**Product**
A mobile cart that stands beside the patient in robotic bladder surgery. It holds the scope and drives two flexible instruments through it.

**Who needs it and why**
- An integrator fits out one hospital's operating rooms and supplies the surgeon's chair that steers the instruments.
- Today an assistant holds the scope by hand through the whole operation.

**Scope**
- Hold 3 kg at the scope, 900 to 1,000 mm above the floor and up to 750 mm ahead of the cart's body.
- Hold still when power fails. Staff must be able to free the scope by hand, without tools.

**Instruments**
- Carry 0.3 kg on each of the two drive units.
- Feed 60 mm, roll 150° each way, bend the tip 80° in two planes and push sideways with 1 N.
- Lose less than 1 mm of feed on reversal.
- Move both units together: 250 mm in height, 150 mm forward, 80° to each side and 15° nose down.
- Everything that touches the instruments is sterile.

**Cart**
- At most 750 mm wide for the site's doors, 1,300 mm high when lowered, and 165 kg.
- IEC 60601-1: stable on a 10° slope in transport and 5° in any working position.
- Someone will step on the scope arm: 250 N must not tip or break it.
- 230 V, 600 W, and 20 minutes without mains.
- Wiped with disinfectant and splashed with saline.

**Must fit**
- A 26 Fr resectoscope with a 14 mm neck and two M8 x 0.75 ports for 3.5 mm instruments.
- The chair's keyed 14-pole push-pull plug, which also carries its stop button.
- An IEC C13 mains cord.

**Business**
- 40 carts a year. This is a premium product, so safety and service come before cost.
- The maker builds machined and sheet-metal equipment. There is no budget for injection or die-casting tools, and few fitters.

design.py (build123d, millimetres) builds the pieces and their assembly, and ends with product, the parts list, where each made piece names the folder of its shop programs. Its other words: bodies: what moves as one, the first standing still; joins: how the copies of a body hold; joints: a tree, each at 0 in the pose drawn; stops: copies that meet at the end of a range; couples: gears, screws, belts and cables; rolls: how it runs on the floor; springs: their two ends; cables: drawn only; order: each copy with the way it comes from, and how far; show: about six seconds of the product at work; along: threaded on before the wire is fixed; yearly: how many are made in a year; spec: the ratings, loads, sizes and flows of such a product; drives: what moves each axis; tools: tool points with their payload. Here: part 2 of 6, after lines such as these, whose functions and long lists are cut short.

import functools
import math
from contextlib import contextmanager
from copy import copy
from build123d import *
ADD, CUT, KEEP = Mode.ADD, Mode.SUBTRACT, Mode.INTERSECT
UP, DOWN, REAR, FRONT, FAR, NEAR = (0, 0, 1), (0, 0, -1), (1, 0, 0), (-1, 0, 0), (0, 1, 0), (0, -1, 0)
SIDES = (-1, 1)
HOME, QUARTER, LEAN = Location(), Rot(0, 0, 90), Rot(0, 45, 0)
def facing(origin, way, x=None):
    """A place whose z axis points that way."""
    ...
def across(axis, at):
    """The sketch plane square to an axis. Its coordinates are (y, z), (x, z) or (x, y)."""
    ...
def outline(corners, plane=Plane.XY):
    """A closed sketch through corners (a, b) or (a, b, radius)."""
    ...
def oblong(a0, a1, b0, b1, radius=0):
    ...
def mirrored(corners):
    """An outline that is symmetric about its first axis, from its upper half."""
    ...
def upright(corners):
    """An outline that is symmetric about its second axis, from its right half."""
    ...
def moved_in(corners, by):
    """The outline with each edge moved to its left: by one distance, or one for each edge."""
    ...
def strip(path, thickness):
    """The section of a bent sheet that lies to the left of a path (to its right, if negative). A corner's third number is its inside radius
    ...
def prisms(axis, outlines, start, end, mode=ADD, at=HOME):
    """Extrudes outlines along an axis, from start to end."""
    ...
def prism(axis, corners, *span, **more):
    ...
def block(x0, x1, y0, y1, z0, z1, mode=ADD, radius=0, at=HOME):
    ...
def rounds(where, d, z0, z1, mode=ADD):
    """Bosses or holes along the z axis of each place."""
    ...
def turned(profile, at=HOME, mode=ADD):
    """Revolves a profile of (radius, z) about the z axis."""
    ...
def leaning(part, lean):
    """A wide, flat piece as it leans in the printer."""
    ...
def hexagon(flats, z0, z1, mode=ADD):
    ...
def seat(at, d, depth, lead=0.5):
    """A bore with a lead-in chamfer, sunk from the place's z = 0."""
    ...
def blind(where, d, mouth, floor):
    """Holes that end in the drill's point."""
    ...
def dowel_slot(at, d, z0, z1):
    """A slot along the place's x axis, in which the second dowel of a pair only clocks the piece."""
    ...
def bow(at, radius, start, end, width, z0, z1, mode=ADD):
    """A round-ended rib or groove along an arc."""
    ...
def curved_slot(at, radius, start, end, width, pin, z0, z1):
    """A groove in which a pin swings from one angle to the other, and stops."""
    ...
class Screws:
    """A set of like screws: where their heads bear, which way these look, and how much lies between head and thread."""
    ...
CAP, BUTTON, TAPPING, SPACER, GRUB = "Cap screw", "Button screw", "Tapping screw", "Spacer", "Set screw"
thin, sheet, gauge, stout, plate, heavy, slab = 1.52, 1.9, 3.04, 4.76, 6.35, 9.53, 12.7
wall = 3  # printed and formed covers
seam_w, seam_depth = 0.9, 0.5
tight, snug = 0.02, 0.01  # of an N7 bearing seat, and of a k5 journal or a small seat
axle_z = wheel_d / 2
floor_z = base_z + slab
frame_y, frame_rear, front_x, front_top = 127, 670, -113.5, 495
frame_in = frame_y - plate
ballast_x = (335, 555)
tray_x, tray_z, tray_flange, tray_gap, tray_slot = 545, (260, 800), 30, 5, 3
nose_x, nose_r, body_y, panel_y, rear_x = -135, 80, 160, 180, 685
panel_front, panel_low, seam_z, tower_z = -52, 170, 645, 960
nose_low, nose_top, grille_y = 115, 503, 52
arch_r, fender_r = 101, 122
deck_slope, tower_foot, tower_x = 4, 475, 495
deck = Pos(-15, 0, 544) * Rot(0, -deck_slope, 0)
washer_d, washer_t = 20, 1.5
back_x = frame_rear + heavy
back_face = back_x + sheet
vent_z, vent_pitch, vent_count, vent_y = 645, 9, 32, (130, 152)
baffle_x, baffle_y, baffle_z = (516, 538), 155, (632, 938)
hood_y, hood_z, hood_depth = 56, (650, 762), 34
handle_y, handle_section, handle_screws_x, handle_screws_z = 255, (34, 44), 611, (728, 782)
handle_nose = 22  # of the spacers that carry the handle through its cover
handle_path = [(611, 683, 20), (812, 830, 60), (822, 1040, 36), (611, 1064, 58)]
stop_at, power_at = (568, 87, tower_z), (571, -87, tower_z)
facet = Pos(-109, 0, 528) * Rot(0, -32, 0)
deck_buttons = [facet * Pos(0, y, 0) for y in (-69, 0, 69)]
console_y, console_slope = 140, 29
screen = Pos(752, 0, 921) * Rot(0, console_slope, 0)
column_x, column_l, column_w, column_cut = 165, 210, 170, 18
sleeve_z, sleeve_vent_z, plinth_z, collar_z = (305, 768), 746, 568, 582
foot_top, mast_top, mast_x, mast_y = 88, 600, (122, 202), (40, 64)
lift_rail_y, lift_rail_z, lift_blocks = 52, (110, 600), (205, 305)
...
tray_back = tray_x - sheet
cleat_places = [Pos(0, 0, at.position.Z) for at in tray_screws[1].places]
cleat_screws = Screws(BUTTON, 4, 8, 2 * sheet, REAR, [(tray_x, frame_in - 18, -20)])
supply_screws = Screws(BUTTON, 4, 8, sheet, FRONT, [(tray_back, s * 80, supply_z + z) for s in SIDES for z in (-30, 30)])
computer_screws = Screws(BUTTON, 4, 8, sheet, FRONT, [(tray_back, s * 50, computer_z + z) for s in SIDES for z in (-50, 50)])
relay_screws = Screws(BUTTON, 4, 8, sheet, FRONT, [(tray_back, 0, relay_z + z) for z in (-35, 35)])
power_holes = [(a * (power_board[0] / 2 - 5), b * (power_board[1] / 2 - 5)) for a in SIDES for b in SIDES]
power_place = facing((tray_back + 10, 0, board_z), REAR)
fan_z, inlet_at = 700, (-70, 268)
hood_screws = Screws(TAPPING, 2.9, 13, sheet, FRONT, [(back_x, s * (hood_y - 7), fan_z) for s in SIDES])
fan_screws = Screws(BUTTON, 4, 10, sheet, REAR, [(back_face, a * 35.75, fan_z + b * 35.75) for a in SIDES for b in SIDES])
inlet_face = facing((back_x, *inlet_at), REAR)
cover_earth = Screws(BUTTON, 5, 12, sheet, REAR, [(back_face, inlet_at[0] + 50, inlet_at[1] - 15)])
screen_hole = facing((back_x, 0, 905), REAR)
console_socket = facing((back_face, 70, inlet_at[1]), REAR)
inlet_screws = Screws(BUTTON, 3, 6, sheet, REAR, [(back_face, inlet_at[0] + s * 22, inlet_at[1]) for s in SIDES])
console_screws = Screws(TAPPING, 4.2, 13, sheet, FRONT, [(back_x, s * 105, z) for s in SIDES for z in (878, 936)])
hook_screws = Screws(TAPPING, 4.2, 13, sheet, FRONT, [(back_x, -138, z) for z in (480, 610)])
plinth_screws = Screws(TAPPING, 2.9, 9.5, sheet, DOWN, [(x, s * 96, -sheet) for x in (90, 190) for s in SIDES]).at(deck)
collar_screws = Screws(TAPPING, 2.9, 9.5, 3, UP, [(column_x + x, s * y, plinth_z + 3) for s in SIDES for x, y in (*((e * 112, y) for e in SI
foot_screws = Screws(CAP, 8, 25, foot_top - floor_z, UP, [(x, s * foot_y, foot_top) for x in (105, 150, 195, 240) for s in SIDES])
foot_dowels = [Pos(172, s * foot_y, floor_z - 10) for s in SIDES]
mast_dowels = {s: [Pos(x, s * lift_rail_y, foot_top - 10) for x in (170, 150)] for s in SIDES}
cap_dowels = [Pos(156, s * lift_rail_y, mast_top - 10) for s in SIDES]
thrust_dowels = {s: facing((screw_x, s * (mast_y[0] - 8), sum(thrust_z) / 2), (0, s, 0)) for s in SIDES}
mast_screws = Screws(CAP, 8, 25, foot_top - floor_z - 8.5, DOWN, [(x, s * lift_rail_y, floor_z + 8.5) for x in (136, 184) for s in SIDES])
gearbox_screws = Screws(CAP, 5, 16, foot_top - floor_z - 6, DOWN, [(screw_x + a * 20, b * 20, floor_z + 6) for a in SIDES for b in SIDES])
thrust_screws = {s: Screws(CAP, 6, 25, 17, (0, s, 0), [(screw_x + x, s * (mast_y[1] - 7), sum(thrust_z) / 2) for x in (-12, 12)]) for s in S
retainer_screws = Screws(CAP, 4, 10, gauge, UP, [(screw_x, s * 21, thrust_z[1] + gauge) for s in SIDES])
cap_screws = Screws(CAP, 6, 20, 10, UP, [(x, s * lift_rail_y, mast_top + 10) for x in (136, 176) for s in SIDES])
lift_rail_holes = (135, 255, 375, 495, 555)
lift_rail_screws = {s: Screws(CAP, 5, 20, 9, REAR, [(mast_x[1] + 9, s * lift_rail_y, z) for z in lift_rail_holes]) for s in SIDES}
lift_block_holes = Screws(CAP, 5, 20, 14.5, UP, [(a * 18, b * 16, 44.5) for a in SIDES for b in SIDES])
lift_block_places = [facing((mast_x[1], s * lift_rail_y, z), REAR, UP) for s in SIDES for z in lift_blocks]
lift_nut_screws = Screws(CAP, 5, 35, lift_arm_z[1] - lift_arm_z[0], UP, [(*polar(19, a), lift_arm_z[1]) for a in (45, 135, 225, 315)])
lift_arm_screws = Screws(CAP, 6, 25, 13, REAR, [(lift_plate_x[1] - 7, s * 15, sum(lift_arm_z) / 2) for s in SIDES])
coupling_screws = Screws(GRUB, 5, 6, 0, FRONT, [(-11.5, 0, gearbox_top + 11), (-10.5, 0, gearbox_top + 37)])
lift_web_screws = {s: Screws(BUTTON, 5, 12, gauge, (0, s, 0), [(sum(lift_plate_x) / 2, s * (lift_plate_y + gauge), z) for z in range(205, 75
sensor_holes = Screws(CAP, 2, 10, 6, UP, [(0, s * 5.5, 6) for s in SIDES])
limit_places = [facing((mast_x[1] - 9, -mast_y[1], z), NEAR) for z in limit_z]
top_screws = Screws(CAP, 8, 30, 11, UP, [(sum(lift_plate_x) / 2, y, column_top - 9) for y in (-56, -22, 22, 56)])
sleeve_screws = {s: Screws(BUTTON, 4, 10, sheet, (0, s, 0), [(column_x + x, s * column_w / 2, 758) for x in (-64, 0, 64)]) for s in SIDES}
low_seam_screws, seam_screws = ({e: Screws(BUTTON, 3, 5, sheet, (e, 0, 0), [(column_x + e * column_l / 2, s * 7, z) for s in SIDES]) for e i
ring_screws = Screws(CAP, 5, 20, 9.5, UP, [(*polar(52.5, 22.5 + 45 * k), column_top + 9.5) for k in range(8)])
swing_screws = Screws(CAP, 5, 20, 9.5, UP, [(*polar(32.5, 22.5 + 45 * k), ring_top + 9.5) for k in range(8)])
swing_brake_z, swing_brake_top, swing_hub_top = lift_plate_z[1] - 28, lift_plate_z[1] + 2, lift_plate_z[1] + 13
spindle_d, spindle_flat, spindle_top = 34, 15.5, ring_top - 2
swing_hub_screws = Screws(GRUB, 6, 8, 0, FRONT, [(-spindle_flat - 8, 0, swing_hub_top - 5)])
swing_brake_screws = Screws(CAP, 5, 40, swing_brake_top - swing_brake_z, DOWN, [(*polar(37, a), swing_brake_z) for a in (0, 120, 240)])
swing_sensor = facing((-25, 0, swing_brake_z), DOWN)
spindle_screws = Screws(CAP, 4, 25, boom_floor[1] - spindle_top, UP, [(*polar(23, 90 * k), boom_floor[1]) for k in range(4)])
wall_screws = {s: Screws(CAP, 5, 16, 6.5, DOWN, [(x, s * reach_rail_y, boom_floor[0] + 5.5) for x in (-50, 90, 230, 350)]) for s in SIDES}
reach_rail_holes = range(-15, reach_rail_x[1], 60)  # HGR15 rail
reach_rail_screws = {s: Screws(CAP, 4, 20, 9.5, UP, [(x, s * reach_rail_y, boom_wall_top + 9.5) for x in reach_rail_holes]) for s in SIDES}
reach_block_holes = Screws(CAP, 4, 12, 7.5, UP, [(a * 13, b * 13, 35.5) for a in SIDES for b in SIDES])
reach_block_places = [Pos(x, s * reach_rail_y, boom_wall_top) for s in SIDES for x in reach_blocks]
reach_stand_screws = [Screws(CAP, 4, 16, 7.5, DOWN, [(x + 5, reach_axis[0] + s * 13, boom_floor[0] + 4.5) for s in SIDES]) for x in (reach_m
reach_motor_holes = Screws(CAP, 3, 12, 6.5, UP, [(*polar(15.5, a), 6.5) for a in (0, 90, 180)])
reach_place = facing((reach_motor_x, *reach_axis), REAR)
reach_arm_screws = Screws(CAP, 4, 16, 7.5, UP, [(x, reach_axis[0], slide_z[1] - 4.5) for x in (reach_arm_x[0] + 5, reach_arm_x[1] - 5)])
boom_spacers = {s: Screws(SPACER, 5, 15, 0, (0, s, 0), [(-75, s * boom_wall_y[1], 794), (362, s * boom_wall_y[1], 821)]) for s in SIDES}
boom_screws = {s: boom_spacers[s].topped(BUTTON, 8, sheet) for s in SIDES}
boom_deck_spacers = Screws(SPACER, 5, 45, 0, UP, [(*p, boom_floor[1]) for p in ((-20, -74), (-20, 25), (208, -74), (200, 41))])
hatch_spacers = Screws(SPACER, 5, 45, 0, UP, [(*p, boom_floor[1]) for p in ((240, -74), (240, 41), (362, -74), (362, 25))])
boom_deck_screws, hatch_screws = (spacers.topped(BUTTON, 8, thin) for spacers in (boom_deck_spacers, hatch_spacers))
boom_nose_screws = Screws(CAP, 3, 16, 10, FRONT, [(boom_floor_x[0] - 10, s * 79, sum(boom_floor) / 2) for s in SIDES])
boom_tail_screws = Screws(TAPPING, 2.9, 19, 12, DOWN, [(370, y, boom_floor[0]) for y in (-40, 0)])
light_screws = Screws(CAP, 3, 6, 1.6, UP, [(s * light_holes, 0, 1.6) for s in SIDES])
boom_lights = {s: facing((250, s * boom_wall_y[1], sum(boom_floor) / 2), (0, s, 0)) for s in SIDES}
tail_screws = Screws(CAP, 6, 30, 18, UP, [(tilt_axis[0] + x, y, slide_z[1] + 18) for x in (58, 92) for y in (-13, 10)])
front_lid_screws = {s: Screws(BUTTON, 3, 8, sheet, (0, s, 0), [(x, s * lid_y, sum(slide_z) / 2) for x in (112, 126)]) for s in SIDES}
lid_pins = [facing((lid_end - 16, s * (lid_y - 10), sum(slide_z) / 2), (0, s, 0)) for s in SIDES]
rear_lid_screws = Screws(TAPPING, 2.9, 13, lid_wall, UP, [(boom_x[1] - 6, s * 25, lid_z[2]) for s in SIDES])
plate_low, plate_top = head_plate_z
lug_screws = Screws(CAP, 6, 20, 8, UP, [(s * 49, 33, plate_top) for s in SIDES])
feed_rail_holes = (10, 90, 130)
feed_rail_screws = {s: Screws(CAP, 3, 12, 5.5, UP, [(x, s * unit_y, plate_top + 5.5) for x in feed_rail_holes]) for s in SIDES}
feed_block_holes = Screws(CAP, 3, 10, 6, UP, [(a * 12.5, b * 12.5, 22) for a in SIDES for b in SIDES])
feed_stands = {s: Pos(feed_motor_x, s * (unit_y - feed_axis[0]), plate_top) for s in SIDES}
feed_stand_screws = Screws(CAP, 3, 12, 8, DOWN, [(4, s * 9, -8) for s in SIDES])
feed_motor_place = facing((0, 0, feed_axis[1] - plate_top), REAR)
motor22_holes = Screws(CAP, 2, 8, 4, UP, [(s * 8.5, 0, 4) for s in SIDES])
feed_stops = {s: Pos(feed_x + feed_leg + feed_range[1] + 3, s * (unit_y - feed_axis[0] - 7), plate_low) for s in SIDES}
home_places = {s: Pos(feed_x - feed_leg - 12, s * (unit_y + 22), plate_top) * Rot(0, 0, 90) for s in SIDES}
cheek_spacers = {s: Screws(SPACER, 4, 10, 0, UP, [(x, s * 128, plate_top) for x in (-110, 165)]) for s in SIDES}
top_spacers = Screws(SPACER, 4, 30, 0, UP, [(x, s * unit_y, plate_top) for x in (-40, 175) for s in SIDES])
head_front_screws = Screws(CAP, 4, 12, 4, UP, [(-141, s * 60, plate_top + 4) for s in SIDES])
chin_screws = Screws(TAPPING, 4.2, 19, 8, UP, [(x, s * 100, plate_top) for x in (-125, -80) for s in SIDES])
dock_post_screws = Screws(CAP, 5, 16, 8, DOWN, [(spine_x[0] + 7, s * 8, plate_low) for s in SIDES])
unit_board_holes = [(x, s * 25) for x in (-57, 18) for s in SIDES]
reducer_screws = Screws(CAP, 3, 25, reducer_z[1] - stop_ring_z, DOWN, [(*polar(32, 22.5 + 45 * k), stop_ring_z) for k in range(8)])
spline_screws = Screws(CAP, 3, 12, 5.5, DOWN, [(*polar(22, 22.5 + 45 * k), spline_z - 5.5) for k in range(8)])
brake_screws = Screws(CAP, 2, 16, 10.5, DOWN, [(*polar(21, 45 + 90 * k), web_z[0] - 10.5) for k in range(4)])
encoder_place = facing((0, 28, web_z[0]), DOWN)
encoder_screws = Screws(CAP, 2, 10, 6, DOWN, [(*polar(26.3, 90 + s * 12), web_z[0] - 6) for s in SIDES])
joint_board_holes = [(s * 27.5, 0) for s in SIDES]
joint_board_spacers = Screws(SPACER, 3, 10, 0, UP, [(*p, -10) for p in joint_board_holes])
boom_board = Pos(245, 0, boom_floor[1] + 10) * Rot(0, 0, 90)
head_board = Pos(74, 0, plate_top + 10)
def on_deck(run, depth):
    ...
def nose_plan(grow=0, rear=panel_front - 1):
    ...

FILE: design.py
def make_deck_nose():
    def body(inset):
        low, high = (facet * Pos(-60, 0, -inset)).position, (facet * Pos(20.5, 0, -inset)).position
        with BuildPart() as solid:
            prism("z", nose_plan(-inset, 0), nose_top - inset, 600)
            prism("y", [(low.X, 450), (low.X, low.Z), (high.X, on_deck(high.X + 15, inset)[1], 30 - inset), on_deck(30, inset), (15, 450)], -panel_y, panel_y, KEEP)
        return solid.part

    with BuildPart() as piece:
        add(body(0))
        fillet(piece.edges().filter_by(lambda edge: min(v.Z for v in edge.vertices()) > nose_top + 1 and edge.center().X < -1 and (abs(edge.center().Y) > 1 or edge.center().X < nose_x + 1)), 6)
        add(body(wall + 1), mode=CUT)
        block(panel_front - 0.5, 20, -panel_y, panel_y, 450, 600, CUT)
        block(-46, 14, -105, 105, -sheet - wall, -sheet, at=deck)  # tongue under the deck
        rounds(deck_buttons, 16.2, -8, 2, CUT)
        rounds(deck_buttons, 24, -8, -wall - 1, CUT)
        deck_screws.clear()
    return piece.part


# ---------------------------------------------------------------- deck and tower


def column_plan(grow, corner=0):
    a, b, cut = column_l / 2 + grow, column_w / 2 + grow, column_cut + grow * (2 - math.sqrt(2))
    return mirrored([(column_x - a, b - cut, corner), (column_x - a + cut, b, corner), (column_x + a - cut, b, corner), (column_x + a, b - cut, corner)])


def make_deck():
    foot = on_deck((tower_foot - deck.position.X) / math.cos(math.radians(deck_slope)), 0)
    lean = math.degrees(math.atan2(tower_x - foot[0], tower_z - foot[1]))
    face = Pos(foot[0], 0, foot[1]) * Rot(0, lean, 0)
    with BuildPart() as piece:
        prism("y", strip([on_deck(-37, 0), (*foot, 55), (tower_x, tower_z, 10), (back_face, tower_z)], -sheet), 0.5 - body_y, body_y - 0.5)
        prism("z", [(x - deck.position.X + 1, y, r) for x, y, r in column_plan(4, 4)], -5, 5, CUT, deck)
        vents = [vent_z - foot[1] + vent_pitch * k for k in range(vent_count)]
        prisms("x", [oblong(s * vent_y[0], s * vent_y[1], z, z + 4.4, 2) for z in vents for s in SIDES], -1, 4, CUT, face)
        rounds(Pos(stop_at), 22.3, -5, 5, CUT)  # 22 mm panel hole, IEC 60947-5-1
        rounds(Pos(power_at), 16.2, -5, 5, CUT)
        for screws in (deck_screws, deck_rear_screws, tower_screws, plinth_screws):
            screws.clear()
    return piece.part


def make_plinth():
    def section(z, grow):
        return outline(oblong(column_x - column_l / 2 - grow, column_x + column_l / 2 + grow, -column_w / 2 - grow, column_w / 2 + grow, 10 + grow), across("z", z))

    with BuildPart() as piece:
        loft([section(plinth_z - 26, 34), section(plinth_z - 18, 22), section(plinth_z - 9, 15), section(plinth_z, 12)])
        block(0, 400, -body_y, body_y, -40, 0, CUT, at=deck)
        prism("z", column_plan(2.5, 4), 500, 600, CUT)
        plinth_screws.pilot()
        collar_screws.pilot()
    return leaning(piece.part, LEAN)


def make_collar():
    with BuildPart() as piece:
        block(column_x - column_l / 2 - 10, column_x + column_l / 2 + 10, -column_w / 2 - 11, column_w / 2 + 11, plinth_z, plinth_z + 3, radius=20)
        prism("z", column_plan(4, 8), plinth_z, collar_z)
        chamfer(piece.edges().group_by(Axis.Z)[-1], 1.5)
        prism("z", column_plan(1, 4), plinth_z, collar_z, CUT)
        for e in SIDES:  # seams, in line with the sleeve's
            block(column_x + e * (column_l / 2 + 4 - seam_depth), column_x + e * column_l, -seam_w / 2, seam_w / 2, plinth_z + 3 - seam_depth, collar_z, CUT)
        collar_screws.clear()
    return piece.part


# The side panel's rim, and how far the bevel runs in from each of its edges
panel_rim = [(panel_front, 100, 30), (rear_x, 100, 40), (rear_x, tower_z + 1, 16), (tower_x - 3, tower_z + 1, 12), (462, 579, 56), (panel_front, 543, 12)]
panel_bevels = (20, 55, 45, 20, 17, 20)


@functools.cache
def panel_body(inset):
    """The far side's shell as a solid; with an inset, the room in it."""
    depth = panel_y - body_y
    slopes = [math.atan2(depth, run) for run in panel_bevels]
    rim = moved_in(panel_rim, [inset / math.sin(a) - 0.25 * run for a, run in zip(slopes, panel_bevels)])
    flat = moved_in(panel_rim, [run + inset * math.tan(a / 2) for a, run in zip(slopes, panel_bevels)])
    rim = [(x, z, r if k == 4 else panel_rim[k][2] + 6 - 0.8 * inset) for k, (x, z, r) in enumerate(rim)]
    flat = [(x, z, r if k == 4 else 12 - 0.8 * inset) for k, (x, z, r) in enumerate(flat)]
    with BuildPart() as solid:
        loft([outline(rim, across("y", body_y - 0.25 * depth)), outline(flat, across("y", panel_y - inset))], ruled=True)
        fillet(solid.edges().group_by(Axis.Y)[-1], 12 - inset)
    return solid.part


@functools.cache
def side_shell(low, high):
    with BuildPart() as piece:
        add(panel_body(0))
        add(panel_body(wall), mode=CUT)
        block(-100, 800, body_y, panel_y + 1, low, high, KEEP)
        if low < seam_z:
            rounds(facing((0, 0, axle_z), FAR), 2 * arch_r, body_y, panel_y + 1, CUT)
            panel_screws[1].clear(d=6.35)
        else:
            handle_screws[1].clear(d=handle_nose + 0.4)
    return piece.part


def make_far_panel():
    return side_shell(panel_low, seam_z - 0.5)


def make_near_panel():
    return mirror(make_far_panel(), Plane.XZ)


def make_far_tower_cheek():
    return side_shell(seam_z + 0.5, tower_z + 10)


def make_near_tower_cheek():
    return mirror(make_far_tower_cheek(), Plane.XZ)


@functools.cache
def handle_loop():
    """The casting, about its parting plane y = 0."""
    half, deep = handle_section[0] / 2, handle_section[1] / 2
    draft = deep * math.tan(math.radians(2))
    path = outline(handle_path, across("y", 0)).outer_wire()
    section = upright([(half - draft, -deep, 10), (half, 0), (half - draft, deep, 10)])
    with BuildPart() as loop:
        sweep(outline(section, Plane((handle_screws_x, 0, 900), REAR, UP)), path)
    return loop.part


def handle(side):
    with BuildPart() as piece:
        add(handle_loop())
        handle_screws[side].at(Pos(0, -side * handle_y, 0)).tap()
    return piece.part


def make_far_handle():
    return handle(1)


def make_near_handle():
    return handle(-1)


def make_handle_foot():
    tip = handle_y - handle_section[1] / 2
    with BuildPart() as piece:
        prism("x", [(panel_y, 665), (panel_y + 28, 665, 22), (tip, 700), (tip, 802), (panel_y, 802)], handle_screws_x - 12, handle_screws_x + 12)
        handle_screws[1].clear()
    return piece.part


def make_handle_spacer():
    long, r = panel_y - frame_y, handle_nose / 2
    with BuildPart() as piece:
        turned([(4.5, 0), (14.5, 0), (15, 0.5), (15, long - wall), (r, long - wall), (r, long - 0.5), (r - 0.5, long), (4.5, long)])
    return piece.part


def make_panel_post():
    """It stands on the side panel's inside; its magnet holds the panel's lower edge to the frame."""
    long = panel_y - wall - frame_y
    with BuildPart() as piece:
        turned([(0, 5), (10.15, 5), (10.15, 2), (12, 2), (12, long - 8), (18, long - 2), (18, long), (9.5, long), (9.5, 8), (0, 8)])
    return piece.part


def make_rear_cover():
    with BuildPart() as piece:
        prism("x", oblong(1 - body_y, body_y - 1, panel_low, tower_z - sheet - 0.5, 3), back_x, back_face)
        outlet = [(fan_z + 7.5 * k, round(math.sqrt(37**2 - (7.5 * k) ** 2))) for k in range(-4, 5)]
        prisms("x", [oblong(-half, half, z - 2.3, z + 2.3, 2) for z, half in outlet], back_x, back_face, CUT)
        prism("x", oblong(inlet_at[0] - 14.5, inlet_at[0] + 14.5, inlet_at[1] - 29, inlet_at[1] + 29, 2), back_x, back_face, CUT)  # IEC 60320 C14 inlet with fuse and switch
        rounds(screen_hole, 24, 0, sheet, CUT)
        rounds(console_socket, 22.3, -sheet, 0, CUT)
        for screws in (back_screws, fan_screws, inlet_screws, console_screws, hook_screws, hood_screws, cover_earth):
            screws.clear()
    return piece.part


def make_console():
    low = 862
    top = (screen * Pos(-78, 0, 0)).position
    tip = (screen * Pos(84, 0, 0)).position
    side = [(back_face - 10, low), (tip.X - 12, low, 8), (tip.X, tip.Z, 5), (top.X, top.Z), (back_face - 10, top.Z)]
    with BuildPart() as piece:
        prism("y", side, -console_y, console_y)
        prism("y", moved_in(side, wall), wall - console_y, console_y - wall, CUT)
        for s in SIDES:  # ribs that take the screws
            prism("y", [(back_face, low + 1), (back_face + 16, low + 1), (back_face + 16, top.Z - 10), (back_face, top.Z - 1)], s * 100, s * 110)
        block(back_face - 11, back_face, -body_y, body_y, low - 1, tower_z + 5, CUT)
        block(-52, 52, -85, 85, -10, 1, CUT, 3, screen)
        console_screws.pilot()
    return piece.part


def make_touch_screen():
    with BuildPart() as piece:
        block(-58, 58, -92, 92, 0, 1.5, radius=5)
        block(-51, 51, -84, 84, -9, 0, radius=3)
    return piece.part


def make_cord_hook():
    with BuildPart() as piece:
        block(back_face, back_face + 34, -152, -124, 455, 636, radius=4)
        block(back_face + 18, back_face + 31, -149, -127, 458, 636, CUT)
        prism("x", [(-150, 510), (-199, 510), (-199, 483, 2), (-206, 483, 2), (-206, 554, 2), (-199, 554, 2), (-199, 526, 4), (-150, 526)], back_face + 5, back_face + 24)
        hook_screws.pilot()
    return piece.part


def make_vent_baffle():
    """It catches the water that comes in by the tower's vents, and drains it outside the side frame. Its notch passes the tray's screw."""
    (front, rear), (low, high) = baffle_x, baffle_z
    middle = (low + high) / 2
    with BuildPart() as piece:
        prism("z", strip([(rear, frame_y), (front, frame_y, 2), (front, baffle_y)], -thin), low, high)
        block(front + 5, rear + 1, frame_y - 1, frame_y + thin + 1, middle - 23, middle + 23, CUT)
        baffle_screws[1].clear()
    return piece.part


def make_outlet_hood():
    """It keeps splashes out of the fan, and is open at the bottom."""
    low, high = hood_z
    side = [(back_face, low), (back_face + hood_depth, low), (back_face + hood_depth, high - hood_depth), (back_face, high)]
    with BuildPart() as piece:
        prism("y", side, -hood_y, hood_y)
        prism("y", moved_in(side, [-1, wall, wall, -1]), wall - hood_y, hood_y - wall, CUT)
        for s in SIDES:  # bosses that take the screws
            block(back_face, back_face + 14, s * (hood_y - 11), s * (hood_y - 1), fan_z - 6, fan_z + 6)
        hood_screws.pilot()
    return piece.part


def make_cord_plug():
    with BuildPart() as piece:
        block(-12, 12, -25, -8, -12, 22, radius=2)
        turned([(0, 22), (8, 22), (6, 45), (0, 45)], Pos(0, -16.5))
    return piece.part


def make_wall_plug():
    with BuildPart() as piece:
        prism("x", upright([(25, -55, 6), (25, -22, 10), (8, 0)]), -11, 11)
        prisms("x", [oblong(s * 11.1 - 3.2, s * 11.1 + 3.2, -24, -20) for s in SIDES] + [oblong(-2, 2, -48, -40)], 11, 29)  # BS 1363 pins
    return piece.part


def make_console_socket():
    """The surgeon's chair plugs in here: data from the pens, the enable pedal, and both channels of the chair's stop button."""
    with BuildPart() as piece:
        turned([(0, -22), (10, -22), (10, -12), (11, -12), (11, 0), (14, 0), (13, 4), (8, 4), (8, -10), (0, -10)])
        block(-1, 1, 6.5, 8.5, -10, 3)  # key
    return piece.part


def make_grommet():
    with BuildPart() as piece:
        turned([(8, -2), (13, -2), (13, 0), (12, 0), (12, sheet), (14, sheet), (14, sheet + 2), (8, sheet + 2)])
    return piece.part


def make_lead_grommet():
    with BuildPart() as piece:
        turned([(1.9, -5.5), (3.04, -5.5), (3.04, 0), (4.5, 0), (4.5, 1.5), (1.9, 1.5)])
    return piece.part


def make_earth_lug():
    with BuildPart() as piece:
        block(-5, 14, -5, 5, 0, 1, radius=4.9)
        block(9, 20, -2.5, 2.5, 0, 5, radius=1)
        rounds(HOME, 5.3, 0, 1, CUT)
    return piece.part


def make_stop_guard():
    with BuildPart() as piece:
        turned([(11.2, 0), (23, 0), (25, 36, 1), (22, 36, 1), (20, 3), (11.2, 3)])
        rounds(facing((0, 0, 36), NEAR), 38, -30, 30, CUT)
    return piece.part


def make_stop_button():
    with BuildPart() as piece:
        turned([(0, -48), (10, -48), (10, -14), (11, -14), (11, 3), (14, 3), (14, 12), (9, 12), (9, 17), (16, 17), (16, 26, 5), (0, 27)])
    return piece.part


def push_button(d):
    with BuildPart() as piece:
        turned([(0, -22), (d / 2 - 1, -22), (d / 2 - 1, -12), (d / 2, -12), (d / 2, 0), (d / 2 + 2, 0), (d / 2 + 1, 2), (d / 2 - 1.5, 2), (d / 2 - 1.5, 1), (d / 2 - 2, 1), (d / 2 - 2, 2.5), (0, 2.5)])
    return piece.part


def panel_nut(d):
    with BuildPart() as piece:
        hexagon(d + 3, -3, 0)
        rounds(HOME, d, -3, 0, CUT)
    return piece.part


def make_skirt_washer():
    return tube(5.3, washer_d, -washer_t, 0)


def make_screw_plug():
    with BuildPart() as piece:
        turned([(5.2, 0), (11, 0), (10.5, 3.6, 2), (0, 3.6), (0, 2.9), (5.2, 2.9)])
    return piece.part


# ---------------------------------------------------------------- electrics in the tower


def make_tray():
    """Its one flange lies on the near frame. Its far edge stands clear, on two cleats, and slots take up the weldment's scatter."""
    toe = tray_x - tray_flange
    with BuildPart() as piece:
        prism("z", strip([(toe, -frame_in), (tray_x, -frame_in, 2), (tray_x, frame_in - tray_gap)], sheet), *tray_z)
        tray_screws[-1].clear(d=5.4)
        for at in cleat_places:
            block(-tray_slot - 2.5, tray_slot + 2.5, -2.5, 2.5, -sheet, 0, CUT, 2.49, at * cleat_screws.places[0])
        for s in SIDES:
            prism("x", oblong(s * 92, s * 108, 545, 585, 7), tray_back, tray_x, CUT)  # cable ways
        for screws in (supply_screws, computer_screws, relay_screws):
            screws.clear()
        rounds([power_place * Pos(*p) for p in power_holes], 4.2, -11, 0, CUT)
    return piece.part


def make_tray_cleat():
    with BuildPart() as piece:
        prism("z", strip([(tray_back, frame_in - tray_flange), (tray_back, frame_in, 2), (tray_x - tray_flange, frame_in)], sheet), -30, 10)
        for screws in (cleat_screws, tray_screws[1].at(cleat_places[0].inverse())):
            screws.clear(d=5.4)
    return piece.part


def cased_unit(z, wide, high, deep, screws):
    """A bought unit in its case on the tray, with a terminal strip on its rear face."""
    with BuildPart() as piece:
        prism("x", oblong(-wide / 2, wide / 2, z - high / 2, z + high / 2, 3), tray_x, tray_x + deep - 8)
        block(tray_x + deep - 8, tray_x + deep, 6 - wide / 2, wide / 2 - 6, z - 8, z + 8)
        screws.tap()
    return piece.part


def make_power_supply():
    return cased_unit(supply_z, 218, 105, 56, supply_screws)


def make_computer():
    return cased_unit(computer_z, 170, 126, 56, computer_screws)


def make_safety_relay():
    return cased_unit(relay_z, 90, 96, 56, relay_screws)


def make_battery():
    middle, low = sum(ballast_x) / 2, floor_z + 2 * slab
    with BuildPart() as piece:
        block(middle - 75, middle + 75, -104, 104, low, low + 3, radius=5)
        block(middle - 80, middle + 60, -84, 84, low + 3, low + 125, radius=6)
        block(middle, middle + 30, -20, 20, low + 125, low + 137)
        battery_screws.clear()
    return piece.part


def make_fan():
    axis = facing((back_x, 0, fan_z), FRONT)
    with BuildPart() as piece:
        block(-40, 40, -40, 40, 0, 25, radius=4, at=axis)
        rounds(axis, 76, 0, 25, CUT)
        rounds(axis, 32, 2, 23)
        for k in range(7):
            block(10, 38.5, -0.7, 0.7, -9, 9, at=axis * Rot(0, 0, 360 * k / 7) * Pos(0, 0, 12.5) * Rot(35, 0, 0))
        fan_screws.tap(25)
    return piece.part


def make_mains_inlet():
    with BuildPart() as piece:
        block(-26, 26, -31, 31, -6, 0, radius=4, at=inlet_face)
        block(-14, 14, -28.5, 28.5, -55, 3, radius=2, at=inlet_face)
        block(-12, 12, -25, -8, -12, 3, CUT, 2, inlet_face)
        block(-9, 9, 10, 23, 3, 6, at=inlet_face)
        inlet_screws.tap(6)
    return piece.part


def circuit_board(size, holes):
    with BuildPart() as piece:
        block(-size[0] / 2, size[0] / 2, -size[1] / 2, size[1] / 2, 0, 1.6)
        rounds([Pos(*p) for p in holes], 3.2, 0, 1.6, CUT)
    return piece.part


def make_power_board():
    return circuit_board(power_board, power_holes)


def make_servo_board():
    return circuit_board(unit_board, unit_board_holes)


def make_joint_board():
    return circuit_board(joint_board, joint_board_holes)


def make_light_board():
    return circuit_board(light_board, [(s * light_holes, 0) for s in SIDES])


# ---------------------------------------------------------------- linear guides; z rises from the mounting face

GUIDES = {"lift": (20, 17.5, 44, 30, 77.5), "reach": (15, 15, 34, 28, 61.4), "feed": (15, 10, 32, 16, 58.8)}  # rail width, height; block width, top, length


def rail_section(size):
    half, high = GUIDES[size][0] / 2, GUIDES[size][1]
    return upright([(half, 0), (half, high - 5.5), (half - 1.5, high - 4), (half, high - 2.5), (half, high)])


def rail(size, start, end, holes, screws):
    with BuildPart() as piece:
        prism("x", rail_section(size), start, end)
        Screws(CAP, screws.d, screws.length, screws.grip, UP, [(x, 0, screws.grip) for x in holes]).clear(10)
    return piece.part


def guide_block(size, screws):
    wide, top, long = GUIDES[size][2:]
    with BuildPart() as piece:
        prism("x", oblong(-wide / 2, wide / 2, 4, top, 1), -long / 2, long / 2)
        prism("x", moved_in(rail_section(size), -0.03), -long, long, CUT)
        screws.tap()
    return piece.part


def make_lift_rail():
    return rail("lift", *lift_rail_z, lift_rail_holes, lift_rail_screws[1])


def make_lift_block():
    return guide_block("lift", lift_block_holes)


def make_reach_rail():
    return rail("reach", *reach_rail_x, reach_rail_holes, reach_rail_screws[1])


def make_reach_block():
    return guide_block("reach", reach_block_holes)


def make_feed_rail():
    return rail("feed", 0, 150, feed_rail_holes, feed_rail_screws[1])


def make_feed_block():
    return guide_block("feed", feed_block_holes)


def sensor(nose):
    with BuildPart() as piece:
        block(-3.5, 3.5 + nose, -8, 8, 0, 6, radius=1)
        sensor_holes.clear()
    return piece.part


# ---------------------------------------------------------------- lift

screw_axis = Pos(screw_x, 0, 0)


def make_mast_foot():
    with BuildPart() as piece:
        block(90, 260, -foot_y - 11, foot_y + 11, floor_z, foot_top, radius=12)
        foot_screws.clear()
        mast_screws.clear(10)
        gearbox_screws.clear(10)
        for locating, clocking in ((foot_dowels[0], foot_dowels[1] * QUARTER), *mast_dowels.values()):
            rounds(locating, 6, -10, 30, CUT)
            dowel_slot(clocking, 6, -10, 30)
    return piece.part


def mast_post(side):
    inner, outer = (side * y for y in mast_y)
    with BuildPart() as piece:
        block(*mast_x, inner, outer, foot_top, mast_top)
        block(mast_x[1], mast_x[1] + 3, inner, side * (lift_rail_y - GUIDES["lift"][0] / 2), foot_top, mast_top)  # the rail's reference edge
        for low, high in ((125, 190), (245, 395), (410, 535)):
            prism("y", oblong(mast_x[0] + 14, mast_x[1] - 26, low, high, 12), inner, outer, CUT)
        thrust_screws[side].clear(8)
        blind(mast_dowels[side], 6, 0, 21)
        blind(cap_dowels, 6, 20, -1)
        rounds(thrust_dowels[side], 6, 0, 40, CUT)
        for screws in (mast_screws, cap_screws, lift_rail_screws[side], *(sensor_holes.at(place) for place in limit_places)):
            screws.tap()
    return piece.part


def make_far_mast():
    return mast_post(1)


def make_near_mast():
    return mast_post(-1)


def make_mast_cap():
    with BuildPart() as piece:
        block(mast_x[0], lift_plate_x[0] - 4, -mast_y[1], mast_y[1], mast_top, mast_top + 10, radius=6)
        cap_screws.clear()
        rounds(cap_dowels, 6, 0, 21, CUT)
        seat(facing((screw_x, 0, mast_top), DOWN), float_bore, 10)
    return piece.part


def make_thrust_block():
    with BuildPart() as piece:
        block(screw_x - 22, screw_x + 22, -mast_y[0], mast_y[0], *thrust_z)
        seat(screw_axis * Pos(0, 0, thrust_z[1]), 28, 16)
        rounds(screw_axis, 24, *thrust_z, CUT)
        blind(thrust_dowels.values(), 6, 20, -1)
        for screws in (retainer_screws, *thrust_screws.values()):
            screws.tap()
    return piece.part


def make_retainer():
    with BuildPart() as piece:
        block(screw_x - 20, screw_x + 20, -29, 29, thrust_z[1], thrust_z[1] + gauge, radius=8)
        rounds(screw_axis, 24, thrust_z[1], thrust_z[1] + gauge, CUT)
        retainer_screws.clear()
    return piece.part


def make_lift_motor():
    middle = (foot_top + gearbox_top) / 2
    with BuildPart() as piece:
        block(screw_x - 28, screw_x + 28, -28, 28, foot_top, gearbox_top, radius=3)
        prism("x", oblong(-28.5, 28.5, middle - 28.5, middle + 28.5, 6), 45, screw_x - 28)
        rounds(facing((45, 0, middle), FRONT), 54, 0, 48)  # brake, encoder and driver
        block(15, 35, -10, 10, middle + 20, middle + 36)
        turned([(0, gearbox_top - 24), (10, gearbox_top - 24), (10, gearbox_top - 6), (6.03, gearbox_top - 6), (6.03, gearbox_top), (0, gearbox_top)], screw_axis, CUT)
        gearbox_screws.tap()
    return piece.part


def make_lift_motor_shaft():
    with BuildPart() as piece:
        turned([(0, gearbox_top - 23.97), (9.97, gearbox_top - 23.97), (9.97, gearbox_top - 6.03), (6, gearbox_top - 6.03), (6, gearbox_top + 22), (0, gearbox_top + 22)])
        block(-8, -5.5, -6, 6, gearbox_top + 4, gearbox_top + 22, CUT)
    return piece.part


def make_lift_coupling():
    low, high, middle = gearbox_top + 5, thrust_z[0] - 4, gearbox_top + 23
    with BuildPart() as piece:
        turned([(6, low), (13, low), (13, low + 12), (11, low + 12), (11, high - 12), (13, high - 12), (13, high), (5, high), (5, middle), (6, middle)])
        rounds(coupling_screws.places, 5, -8, 3, CUT)
    return piece.part

def make_lift_locknut():
    low, high = thrust_z[0], thrust_z[1] - 16
    with BuildPart() as piece:
        turned([(6, low), (10.5, low), (10.5, high - 1), (8, high - 1), (8, high), (6, high)])
        for k in range(4):
            block(7.5, 11, -1.5, 1.5, low, low + 2, CUT, at=Rot(0, 0, 90 * k))
    return piece.part


def make_lift_screw():
    with BuildPart() as piece:
        turned([(0, gearbox_top + 24), (5, gearbox_top + 24), (5, thrust_z[0] - 2), (6, thrust_z[0] - 2), (6, thrust_z[1]), (8, thrust_z[1]),
                (8, mast_top - 1), (6.25, mast_top - 1), (6.25, float_z), (5, float_z), (5, float_z + 6), (0, float_z + 6)])
        block(-8, -4.5, -6, 6, gearbox_top + 24, gearbox_top + 43, CUT)
    return piece.part


def make_lift_nut():
    with BuildPart() as piece:
        turned([(8.05, lift_nut_z), (24, lift_nut_z), (24, lift_arm_z[0]), (14, lift_arm_z[0]), (14, lift_nut_z + 42), (8.05, lift_nut_z + 42)])
        lift_nut_screws.tap(10)
    return piece.part


def make_lift_arm():
    with BuildPart() as piece:
        prism("z", mirrored([(screw_x - 27, 27, 16), (lift_plate_x[0], 27)]), *lift_arm_z)
        seat(facing((screw_x, 0, lift_arm_z[0]), DOWN), 28.1, 30)
        lift_nut_screws.at(screw_axis).clear()
        lift_arm_screws.tap()
    return piece.part


def make_lift_plate():
    with BuildPart() as piece:
        prism("x", oblong(-lift_plate_y, lift_plate_y, *lift_plate_z), *lift_plate_x)
        for low, high, half in ((175, 290, 22), (365, 520, 42), (545, 700, 42)):
            prism("x", oblong(-half, half, low, high, 15), *lift_plate_x, CUT)
        for place in lift_block_places:
            lift_block_holes.at(place).clear(6)
        lift_arm_screws.clear(8)
        for screws in (top_screws, *lift_web_screws.values()):
            screws.tap()
    return piece.part


def make_lift_web():
    """Two of them make a channel of the lift plate and prop the column's top, which tips 0.4 mrad at full reach."""
    (front, rear), low, high = lift_web_x, lift_plate_z[0] + 24, lift_plate_z[1]
    with BuildPart() as piece:
        prism("y", [(rear - 35, low, 5), (rear, low, 3), (rear, high), (front, high), (front, 345, 30)], lift_plate_y, lift_plate_y + gauge)
        lift_web_screws[1].clear()
    return piece.part


def make_column_top():
    low = lift_plate_z[1]
    with BuildPart() as piece:
        prism("z", column_plan(-sheet, 5), low, column_top)
        rounds(column, 125, column_top, column_top + 3)
        seat(column * Pos(0, 0, column_top + 3), 120.03, 3)  # it centres the bearing
        seat(column * facing((0, 0, low), DOWN), 90.03, swing_brake_top - low)  # and this the brake
        rounds(column, 90, column_top - 1, column_top, CUT)
        rounds(column, 52, low, column_top, CUT)
        rounds(swing_hub_screws.at(column).places, 9, 0, column_l / 2, CUT)  # for the key
        rounds(column * Pos(swing_pin_r, 0), swing_pin, low, column_top, CUT)
        ring_screws.at(column).tap(20)
        swing_brake_screws.at(column).tap(20)
        top_screws.clear(10)
        for s in SIDES:
            sleeve_screws[s].tap()
    return piece.part


def make_sleeve():
    """One half of the column's sleeve."""
    a, b = column_l / 2, column_w / 2
    path = [(a, 0.4), (a, b - column_cut, 3), (a - column_cut, b, 3), (column_cut - a, b, 3), (-a, b - column_cut, 3), (-a, 0.4)]
    with BuildPart() as piece:
        prism("z", strip([(x + column_x, *rest) for x, *rest in path], sheet), *sleeve_z)
        for screws in (sleeve_screws[1], *seam_screws.values(), *low_seam_screws.values()):
            screws.clear()
        rounds(facing((column_x, b, sleeve_vent_z), FAR), 4.5, 1, -sheet - 1, CUT)
    return piece.part


def make_seam_strip():
    inside = column_x + column_l / 2 - sheet
    with BuildPart() as piece:
        prism("x", oblong(-13, 13, sleeve_z[0], 656, 3), inside - gauge, inside)
        for screws in (seam_screws, low_seam_screws):
            screws[1].tap(gauge)
    return piece.part


# ---------------------------------------------------------------- swing, about the column's axis


def make_swing_outer_ring():
    with BuildPart() as piece:
        turned([(43, column_top), (60, column_top), (60, ring_top), (43, ring_top), (43, ring_top - 4.5), (46, ring_top - 7.5), (43, column_top + 4.5)])
        ring_screws.clear(6)
    return piece.part


def make_swing_inner_ring():
    with BuildPart() as piece:
        turned([(27.5, column_top), (42.97, column_top), (42.97, column_top + 4.52), (45.95, ring_top - 7.5), (42.97, ring_top - 4.52), (42.97, ring_top), (27.5, ring_top)])
        swing_screws.tap(15)
    return piece.part


def make_spindle():
    """Its flange is centred in the bearing's inner ring."""
    r, pilot, low, top = spindle_d / 2, 27.48, swing_brake_z - 8, spindle_top
    with BuildPart() as piece:
        turned([(11, low + 1), (12, low), (r - 0.5, low), (r, low + 0.5), (r, swing_hub_top), (19, swing_hub_top), (19, top - 10), (pilot - 0.5, top - 10), (pilot, top - 9.5), (pilot, top - 0.5), (pilot - 0.5, top), (12, top), (11, top - 1)])
        block(-20, -spindle_flat, -12, 12, low, swing_hub_top - 1, CUT)
        spindle_screws.tap(10)
    return piece.part


def make_swing_brake():
    low, high = swing_brake_z, lift_plate_z[1]
    with BuildPart() as piece:
        turned([(19, low + 1), (21, low), (45, low), (45, swing_brake_top), (19, swing_brake_top), (19, high - 4), (30, high - 4), (30, high - 12), (19, high - 12)])
        swing_brake_screws.clear()
        sensor_holes.at(swing_sensor).tap()
    return piece.part


def make_swing_brake_hub():
    """Its set screw bears on the spindle's flat and takes up the play."""
    low, high, collar = swing_brake_z, lift_plate_z[1], swing_brake_top + 1
    with BuildPart() as piece:
        turned([(0, low), (18.95, low), (18.95, high - 11.97), (29.95, high - 11.97), (29.95, high - 4.03), (18.95, high - 4.03), (18.95, collar), (24, collar), (24, swing_hub_top), (0, swing_hub_top)])
        rounds(HOME, spindle_d + 0.06, low, swing_hub_top, CUT)
        block(-17.5, -spindle_flat - 0.03, -6.8, 6.8, low, high - 4.03)
        rounds(swing_hub_screws.places, 6, -9, 2, CUT)
    return piece.part


def make_encoder_ring():
    with BuildPart() as piece:
        turned(oblong(17.02, 20, 0, 4))
    return piece.part


# ---------------------------------------------------------------- boom

boom_side = [(boom_x[0], boom_z[0]), (boom_x[1], boom_z[0]), (boom_x[1], boom_z[1]), (boom_brow, boom_z[1], 15), (boom_x[0], boom_chin, 8)]
boom_in = boom_y - sheet


def make_boom_floor():
    low, high = boom_floor
    with BuildPart() as piece:
        block(*boom_floor_x, -boom_wall_y[1], boom_wall_y[1], low, high, radius=5)
        rounds(column, 84, ring_top, low)
        rounds(column, 54.95, spindle_top, ring_top)
        seat(column * Pos(0, 0, high), 24, 20)
        curved_slot(column, swing_pin_r, -swing_range, swing_range, swing_pin + 2, swing_pin, low, low + 7.5)
        for window in ((0, 75, -55, 25), (265, 335, -70, 25)):
            block(*window, low, high, CUT, 12)
        swing_screws.at(column).clear(6)
        spindle_screws.at(column).clear()
        for screws in (boom_deck_spacers, hatch_spacers, joint_board_spacers.at(boom_board)):
            screws.tap(12)
        for screws in (*wall_screws.values(), *reach_stand_screws):
            screws.clear(6)
        boom_nose_screws.tap()
        boom_tail_screws.clear()
        for s in SIDES:
            boom_spacers[s].tap()
            light_screws.at(boom_lights[s]).tap()
    return piece.part


def make_boom_wall():
    low = boom_floor[1]
    with BuildPart() as piece:
        prism("y", [(-62, low), (378, low), (378, boom_wall_top), (-48, boom_wall_top), (-62, boom_wall_top - 10)], *boom_wall_y)
        for x in (reach_rail_holes[k] for k in (0, 2, 3, 5)):
            prism("y", oblong(x + 10, x + 50, low + 9, boom_wall_top - 9, 8), *boom_wall_y, CUT)
        rounds(boom_spacers[1].places[1], 5, 0, -16, CUT)
        wall_screws[1].tap()
        reach_rail_screws[1].tap()
    return piece.part


@functools.cache
def boom_cover():
    """One half."""
    with BuildPart() as piece:
        prism("x", strip([(0.3, boom_z[0]), (boom_y, boom_z[0], 2), (boom_y, boom_z[1])], sheet), *boom_x)
        prism("y", boom_side, 0, boom_y, KEEP)
        prism("y", oblong(165, 335, boom_floor[0] - 1, boom_floor[1] - 2, 3), 0, boom_y, CUT)
        rounds(column, 2 * swing_pin_r + swing_pin + 6, boom_z[0], boom_z[0] + sheet, CUT)
        boom_screws[1].clear()
    return piece.part


def make_far_boom_cover():
    return boom_cover()


def make_near_boom_cover():
    return mirror(boom_cover(), Plane.XZ)


def make_boom_nose():
    """A pocket at each end takes the chin's flank, so that the head tilts to its stop at any reach"""
    pocket_y = chin_y - wall - chin_gap
    pocket = [(boom_x[0] - 10, boom_floor[0]), (-114, boom_floor[0], 3), (boom_brow + 4, boom_z[1]), (boom_x[0] - 10, boom_z[1])]
    low = boom_z[0] + sheet + 0.3
    side = [(boom_x[0], low), (boom_x[0] + wall, low), (boom_x[0] + wall, boom_chin - 1.6), (boom_brow + 1, boom_z[1] - 4), (-45, boom_z[1] - 4), (-45, boom_z[1] - 1), (boom_brow, boom_z[1] - 1, 15), (boom_x[0], boom_chin, 8)]
    with BuildPart() as piece:
        prism("y", side, 0.3 - boom_in, boom_in - 0.3)
        for s in SIDES:
            prism("y", [(-104, boom_floor[1]), (-86, boom_floor[1]), (-86, 832), (-104, 820)], s * 48, s * 52)  # ribs that rest on the floor
            prism("y", moved_in(pocket, -wall), s * (pocket_y - wall), s * (boom_in - 0.3))
            prism("y", pocket, s * pocket_y, s * boom_in, CUT)
        prism("y", [side[0], (-45, low), *side[-3:]], -boom_in, boom_in, KEEP)
        chamfer(piece.edges().filter_by(Axis.X).group_by(Axis.Z)[0], 2)
        sunk = boom_floor_x[0] - boom_nose_screws.grip - boom_x[0]
        rounds(boom_nose_screws.places, 11, -boom_nose_screws.grip, sunk)
        boom_nose_screws.clear(sunk)
    return piece.part


def make_boom_tail():
    low, high, rear = boom_z[0] + sheet + 0.3, lid_z[2] - lid_wall, boom_x[1]
    with BuildPart() as piece:
        prism("x", upright([(boom_in - 0.3, low, 2.5), (boom_in - 0.3, high)]), rear - wall, rear)
        block(364, rear - 1, -47, 7, boom_floor[1], boom_floor[1] + 11)
        for s in SIDES:
            prism("y", [(rear - 1, boom_z[1]), (rear - 1, high), (lid_end + 2, high), (lid_end + 2, high - 16)], s * 19, s * 31)
        for screws in (boom_tail_screws, rear_lid_screws):
            screws.pilot()
    return piece.part


def make_boom_light():
    with BuildPart() as piece:
        prism("y", oblong(*light_x, *light_z, 2), boom_y, boom_y + 3)
    return piece.part


def boom_deck(x0, x1, screws):
    z = boom_deck_z
    with BuildPart() as piece:
        block(x0, x1, -81, 81, z, z + thin, radius=4)
        block(reach_arm_x[0] - reach_range[1] - 3, reach_arm_x[1] + 14, reach_axis[0] - 9, reach_axis[0] + 9, z, z + thin, CUT, 3)
        block(95, 345, -52, -36, z, z + thin, CUT, 7)  # harness
        screws.clear()
    return piece.part


def make_boom_deck():
    return boom_deck(*boom_deck_x[:2], boom_deck_screws)


def make_boom_hatch():
    """With the lids off and the slide run out, it lifts off the boom's board."""
    return boom_deck(boom_deck_x[1] + 0.5, boom_deck_x[2], hatch_screws)


def reach_stand(x):
    y, z = reach_axis
    prism("x", [(y - 21, boom_floor[1]), (y + 21, boom_floor[1]), (y + 21, z + 20, 10), (y - 21, z + 20, 10)], x, x + 10)


def make_reach_motor_stand():
    with BuildPart() as piece:
        reach_stand(reach_motor_x)
        rounds(reach_place, 16.1, 0, 10, CUT)
        block(-6.5, 6.5, -30, 0, 0, 10, CUT, at=reach_place)  # it drops over the screw, whose ball nut stays on
        reach_motor_holes.at(reach_place).clear(4)
        reach_stand_screws[0].tap()
    return piece.part


def make_reach_tail_stand():
    place = facing((reach_arm_x[1] + 10, *reach_axis), REAR)
    with BuildPart() as piece:
        reach_stand(reach_arm_x[1])
        seat(place, 16 - snug, 5)
        rounds(place, 13, -10, 0, CUT)
        reach_stand_screws[1].tap()
    return piece.part


def servo(d, long, shaft_d, screws, pilot=0):
    """The case of a round motor: its face lies at z = 0 and looks up; the plug is at its far end."""
    with BuildPart() as piece:
        turned([(0, 3 - long), (d / 4, 3 - long), (d / 4, -long), (d / 2 - 0.5, -long), (d / 2, 0.5 - long), (d / 2, 0), (0, 0)])
        if pilot:
            rounds(HOME, pilot, 0, 1.5)
        turned([(0, -12), (shaft_d / 2 + 1.03, -12), (shaft_d / 2 + 1.03, -6), (shaft_d / 2 + 0.03, -6), (shaft_d / 2 + 0.03, 2), (0, 2)], mode=CUT)
        screws.tap()
    return piece.part


def servo_shaft(d, steps, flat=False):
    """Its shaft; steps are (diameter, z where it ends). The flat for a set screw looks along x."""
    profile, z = [(0, -11.97), (d / 2 + 1, -11.97), (d / 2 + 1, -6.03)], -6.03
    for size, end in steps:
        profile += [(size / 2, z), (size / 2, end)]
        z = end
    with BuildPart() as piece:
        turned([*profile, (0, z)])
        if flat:
            block(d / 2 - 0.5, d, -d, d, 3, z, CUT)
    return piece.part


def make_reach_motor():
    return servo(40, 105, 8, reach_motor_holes, 16)


def make_reach_screw():
    length = reach_arm_x[1] + 5 - reach_motor_x
    return servo_shaft(8, [(8, 3), (12, length - 6), (10, length), (8, length + 6)])


def nosed_nut(bore, d, long, nose, nose_l):
    """A round nut whose threaded nose goes up from z = 0."""
    with BuildPart() as piece:
        turned([(bore / 2 + 0.05, -long), (d / 2, -long), (d / 2, 0), (nose / 2, 0), (nose / 2, nose_l), (bore / 2 + 0.05, nose_l)])
    return piece.part


def make_reach_nut():
    return nosed_nut(12, 25, 22, 20, 10)


def make_reach_arm():
    y, z = reach_axis
    with BuildPart() as piece:
        prism("x", [(y - 15, z - 15, 8), (y + 15, z - 15, 8), (y + 15, z + 15, 2), (y + 6, z + 15, 5), (y + 6, slide_z[0]), (y - 6, slide_z[0]), (y - 6, z + 15, 5), (y - 15, z + 15, 2)], *reach_arm_x)
        rounds(facing((reach_arm_x[0], y, z), REAR), 20, 0, 20, CUT)
        reach_arm_screws.tap()
    return piece.part


def make_slide():
    low, high = slide_z
    half = lid_y - sheet
    with BuildPart() as piece:
        prism("z", mirrored([(tilt_axis[0] + 42, 50, 8), (60, 50, 20), (98, half, 6), (lid_end - 2, half, 6)]), low, high)
        for window in ((110, 290, -5, 70), (110, 215, -75, -25)):
            block(*window, low, high, CUT, 12)
        block(262, 345, -54, -34, low, high, CUT, 9)  # harness
        for place in reach_block_places:
            reach_block_holes.at(place).clear(5)
        reach_arm_screws.clear(5)
        tail_screws.tap(12)
        blind(lid_pins, 3, 10, -1)
        for s in SIDES:
            front_lid_screws[s].tap()
    return piece.part


def lid_section(half, top, inset=0):
    return upright([(half - inset, lid_z[0]), (half - inset, top - inset, 5 - inset)])


def make_front_lid():
    """It rides on the slide and telescopes under the rear lid, so that the boom stays shut at any reach. Its far end rests on two pins"""
    low, high = lid_z[:2]
    with BuildPart() as piece:
        prism("x", strip([(lid_y, low), (lid_y, high, 3), (-lid_y, high, 3), (-lid_y, low)], sheet), lid_x[0], lid_end)
        x, _, z = lid_pins[0].position
        prism("y", oblong(x - 2, x + 2, low - 2, z + 1.5, 1), -lid_y, lid_y, CUT)
        for s in SIDES:
            front_lid_screws[s].clear()
    return piece.part


def make_rear_lid():
    """It is fixed to the boom's tail."""
    half, top = lid_y + lid_wall + 1, lid_z[2]
    with BuildPart() as piece:
        prism("x", lid_section(half, top), lid_x[1], lid_x[2])
        fillet(piece.edges().group_by(Axis.X)[-1].filter_by(lambda edge: edge.center().Z > lid_z[0] + 1), 4)
        prism("x", lid_section(half, top, lid_wall), lid_x[1], lid_x[2] - lid_wall, CUT)
        for s in SIDES:  # ribs that bear on the tail, and runners over the front lid
            block(boom_x[1], lid_x[2] - 1, s * 98, s * 102, lid_z[0], top - 2)
            block(lid_x[1] + 2, lid_end, s * 98, s * 102, lid_z[1] + 0.6, top - 2)
        rear_lid_screws.clear()
    return leaning(piece.part, LEAN)


# ---------------------------------------------------------------- the braked joint of tilt, root, elbow and hinge
# Its z axis runs from the housing (below z = 0) to the carrier (above z = 1). A strain wave reducer carries the joint in its crossed roller
# bearing (215 N m static), and gears a 0.4 N m brake up to 40 N m, which slips before the teeth reach their 70. Released, it turns with 3 N m.


def joint_housing(at, start, end):
    """The stop lug swings from one angle to the other, counted from the side opposite the encoder."""
    low, high = web_z
    seat(at, reducer_room, -high)
    seat(at * Pos(0, 0, high), spline_d, high - spline_z, 0.3)
    seat(at * facing((0, 0, -joint_depth), DOWN), brake_room, joint_depth + low, 0.3)
    seat(at * facing((0, 0, low), DOWN), rotor_seat, 8, 0.3)
    rounds(at, 19.5, low, high, CUT)
    curved_slot(at, stop_r, 270 + start - stop_arc, 270 + end + stop_arc, stop_w + 0.6, stop_w, stop_floor, high)
    rounds(at * encoder_place, 4.5, 0, low - high, CUT)
    spline_screws.at(at).clear(4)
    for screws in (brake_screws, encoder_screws):
        screws.at(at).tap()


def joint_carrier(at, through=0):
    seat(at * facing((0, 0, 1), DOWN), reducer_d + 0.05, reducer_z[1] - 1, 0.3)
    rounds(at, guide_head + 0.2, reducer_z[1], guide_top, CUT)
    reducer_screws.at(at).tap(through)


def make_flexspline():
    """With the bearing's outer ring."""
    (low, high), r, bore = reducer_z, reducer_d / 2, spline_d / 2 + 0.02
    with BuildPart() as piece:
        turned([(17.5, spline_z + 0.5), (18.5, spline_z + 0.5), (18.5, high - 1), (bore, high - 1), (bore, -2), (bore + 3, -5), (bore, -8), (bore, low), (r, low), (r, high), (17.5, high)])
        reducer_screws.clear()
    return piece.part


def make_circular_spline():
    """With the bearing's inner ring."""
    r, high = spline_d / 2 - 0.01, reducer_z[1] - 2
    with BuildPart() as piece:
        turned([(18.53, spline_z), (r, spline_z), (r, -8), (r + 3, -5), (r, -2), (r, high), (18.53, high)])
        spline_screws.tap()
    return piece.part


def make_wave_generator():
    r, shoulder, cam_r = rotor_d / 2 - 0.01, joint_bearings[0] + 4, 17.47
    with BuildPart() as piece:
        turned([(rotor_bore / 2, rotor_end), (r - 0.3, rotor_end), (r, rotor_end + 0.3), (r, shoulder), (8.3, shoulder), (8.3, spline_z + 0.5), (cam_r, spline_z + 0.5), (cam_r, reducer_z[0]), (rotor_bore / 2, reducer_z[0])])
        turned(oblong(rotor_groove / 2, rotor_d, web_z[0] - rotor_ring_t - 0.05, web_z[0]), mode=CUT)
        for s in SIDES:
            block(s * (rotor_flats / 2 - 0.01), s * rotor_d, -r, r, rotor_end, brake_disc_z[1] + 2, CUT)
    return piece.part


def make_retaining_ring():
    low, high = web_z[0] - rotor_ring_t, web_z[0]
    with BuildPart() as piece:
        turned(oblong(rotor_groove / 2, 8.3, low, high))
        block(0, rotor_d, -1, 1, low, high, CUT)
    return piece.part


def make_joint_brake():
    with BuildPart() as piece:
        turned(oblong(9.75, brake_d / 2, web_z[0] - brake_l, web_z[0]))
        rounds(HOME, 2 * brake_disc_r + 1, brake_disc_z[0] - 0.02, brake_disc_z[1] + 0.02, CUT)
        brake_screws.clear(3)
    return piece.part


def make_joint_brake_disc():
    """It sits on two flats, whose play is a hundred times smaller at the joint."""
    with BuildPart() as piece:
        turned(oblong(rotor_d / 2, brake_disc_r, *brake_disc_z))
        for s in SIDES:
            block(s * rotor_flats / 2, s * rotor_d / 2, -4, 4, *brake_disc_z)
    return piece.part


def make_stop_ring():
    with BuildPart() as piece:
        turned(oblong(spline_d / 2 + 0.5, reducer_d / 2, stop_ring_z, reducer_z[0]))
        bow(HOME, stop_r, 90 - stop_arc, 90 + stop_arc, stop_w, stop_floor + 0.5, stop_ring_z)
        reducer_screws.clear()
    return piece.part


def make_joint_encoder_ring():
    return tube(spline_d + 1, 56, web_z[1] + 0.5, stop_ring_z)


def make_joint_encoder_head():
    with BuildPart() as piece:
        block(-8, 8, -3, 5, 0, encoder_screws.grip, radius=1, at=encoder_place)
        rounds(HOME, brake_d + 0.6, -joint_depth, 0, CUT)
        rounds(encoder_place, 4, 0, web_z[0] - web_z[1])
        encoder_screws.clear()
    return piece.part


def make_cable_guide():
    """It stands still in the wave generator, and keeps the harness off it."""
    r = rotor_bore / 2 - 0.45
    with BuildPart() as piece:
        turned([(r - 1, rotor_end - 0.5, 0.6), (r, rotor_end - 0.5), (r, 0, 2), (guide_head / 2, 0), (guide_head / 2, guide_top), (r - 1, guide_top, 4)])
    return piece.part


def make_tilt_housing():
    below = tilt_axis[2] - slide_z[1]
    with BuildPart() as piece:
        rounds(HOME, 2 * hub_r, -joint_depth, 0)
        prism("z", [(0, below - 18), (103, below - 18, 4), (103, below), (0, below)], -joint_depth, 0)
        fillet(piece.edges().filter_by(Axis.Z).filter_by(lambda edge: 20 < edge.center().X < 37.5), 7)
        joint_housing(HOME, -tilt_range[1], -tilt_range[0])
        tail_screws.at(tilt_joint.inverse()).clear()
    return piece.part


def make_tilt_lug():
    with BuildPart() as piece:
        rounds(HOME, 2 * hub_r + 2, 1, 21)
        block(-58, 58, -plate_low, 18 - plate_low, 1, 21, radius=2)
        fillet(piece.edges().filter_by(Axis.Z).filter_by(lambda edge: 20 < abs(edge.center().X) < 38.5), 5)
        joint_carrier(HOME)
        lug_screws.at(tilt_lug.inverse()).tap(18)
    return piece.part


# ---------------------------------------------------------------- head


def make_head_plate():
    with BuildPart() as piece:
        prism("z", mirrored([(-150, 112, 8), (-128, 136, 8), (192, 136, 8)]), plate_low, plate_top)
        block(-42, 42, -44, 46, plate_low, plate_top, CUT, 6)
        for window in ((110, 175, -36, 36), (-125, -70, -70, 70)):
            block(*window, plate_low, plate_top, CUT, 12)
        for screws in (lug_screws, chin_screws, dock_post_screws):
            screws.clear()
        for screws in (top_spacers, head_front_screws, joint_board_spacers.at(head_board)):
            screws.tap(8)
        for s in SIDES:
            feed_stand_screws.at(feed_stands[s]).clear()
            rounds(feed_stops[s], 6, 0, 8, CUT)
            for screws in (feed_rail_screws[s], cheek_spacers[s], sensor_holes.at(home_places[s])):
                screws.tap(8)
    return piece.part


def make_feed_stand():
    with BuildPart() as piece:
        prism("x", upright([(13, 0), (13, feed_axis[1] - plate_top + 12, 5)]), 0, 8)
        rounds(feed_motor_place, 10.1, 0, 8, CUT)
        motor22_holes.at(feed_motor_place).clear(5)
        feed_stand_screws.tap()
    return piece.part


def make_feed_motor():
    return servo(22, feed_motor_l, 4, motor22_holes, 10)


def make_feed_screw():
    """Tr8 x 1.5: at 3.8 degrees of lead it locks itself, so the unit stays put without power at any tilt."""
    return servo_shaft(4, [(4, 3), (8, 112)])


def make_feed_nut():
    return nosed_nut(8, 17, 14, 14, 8)
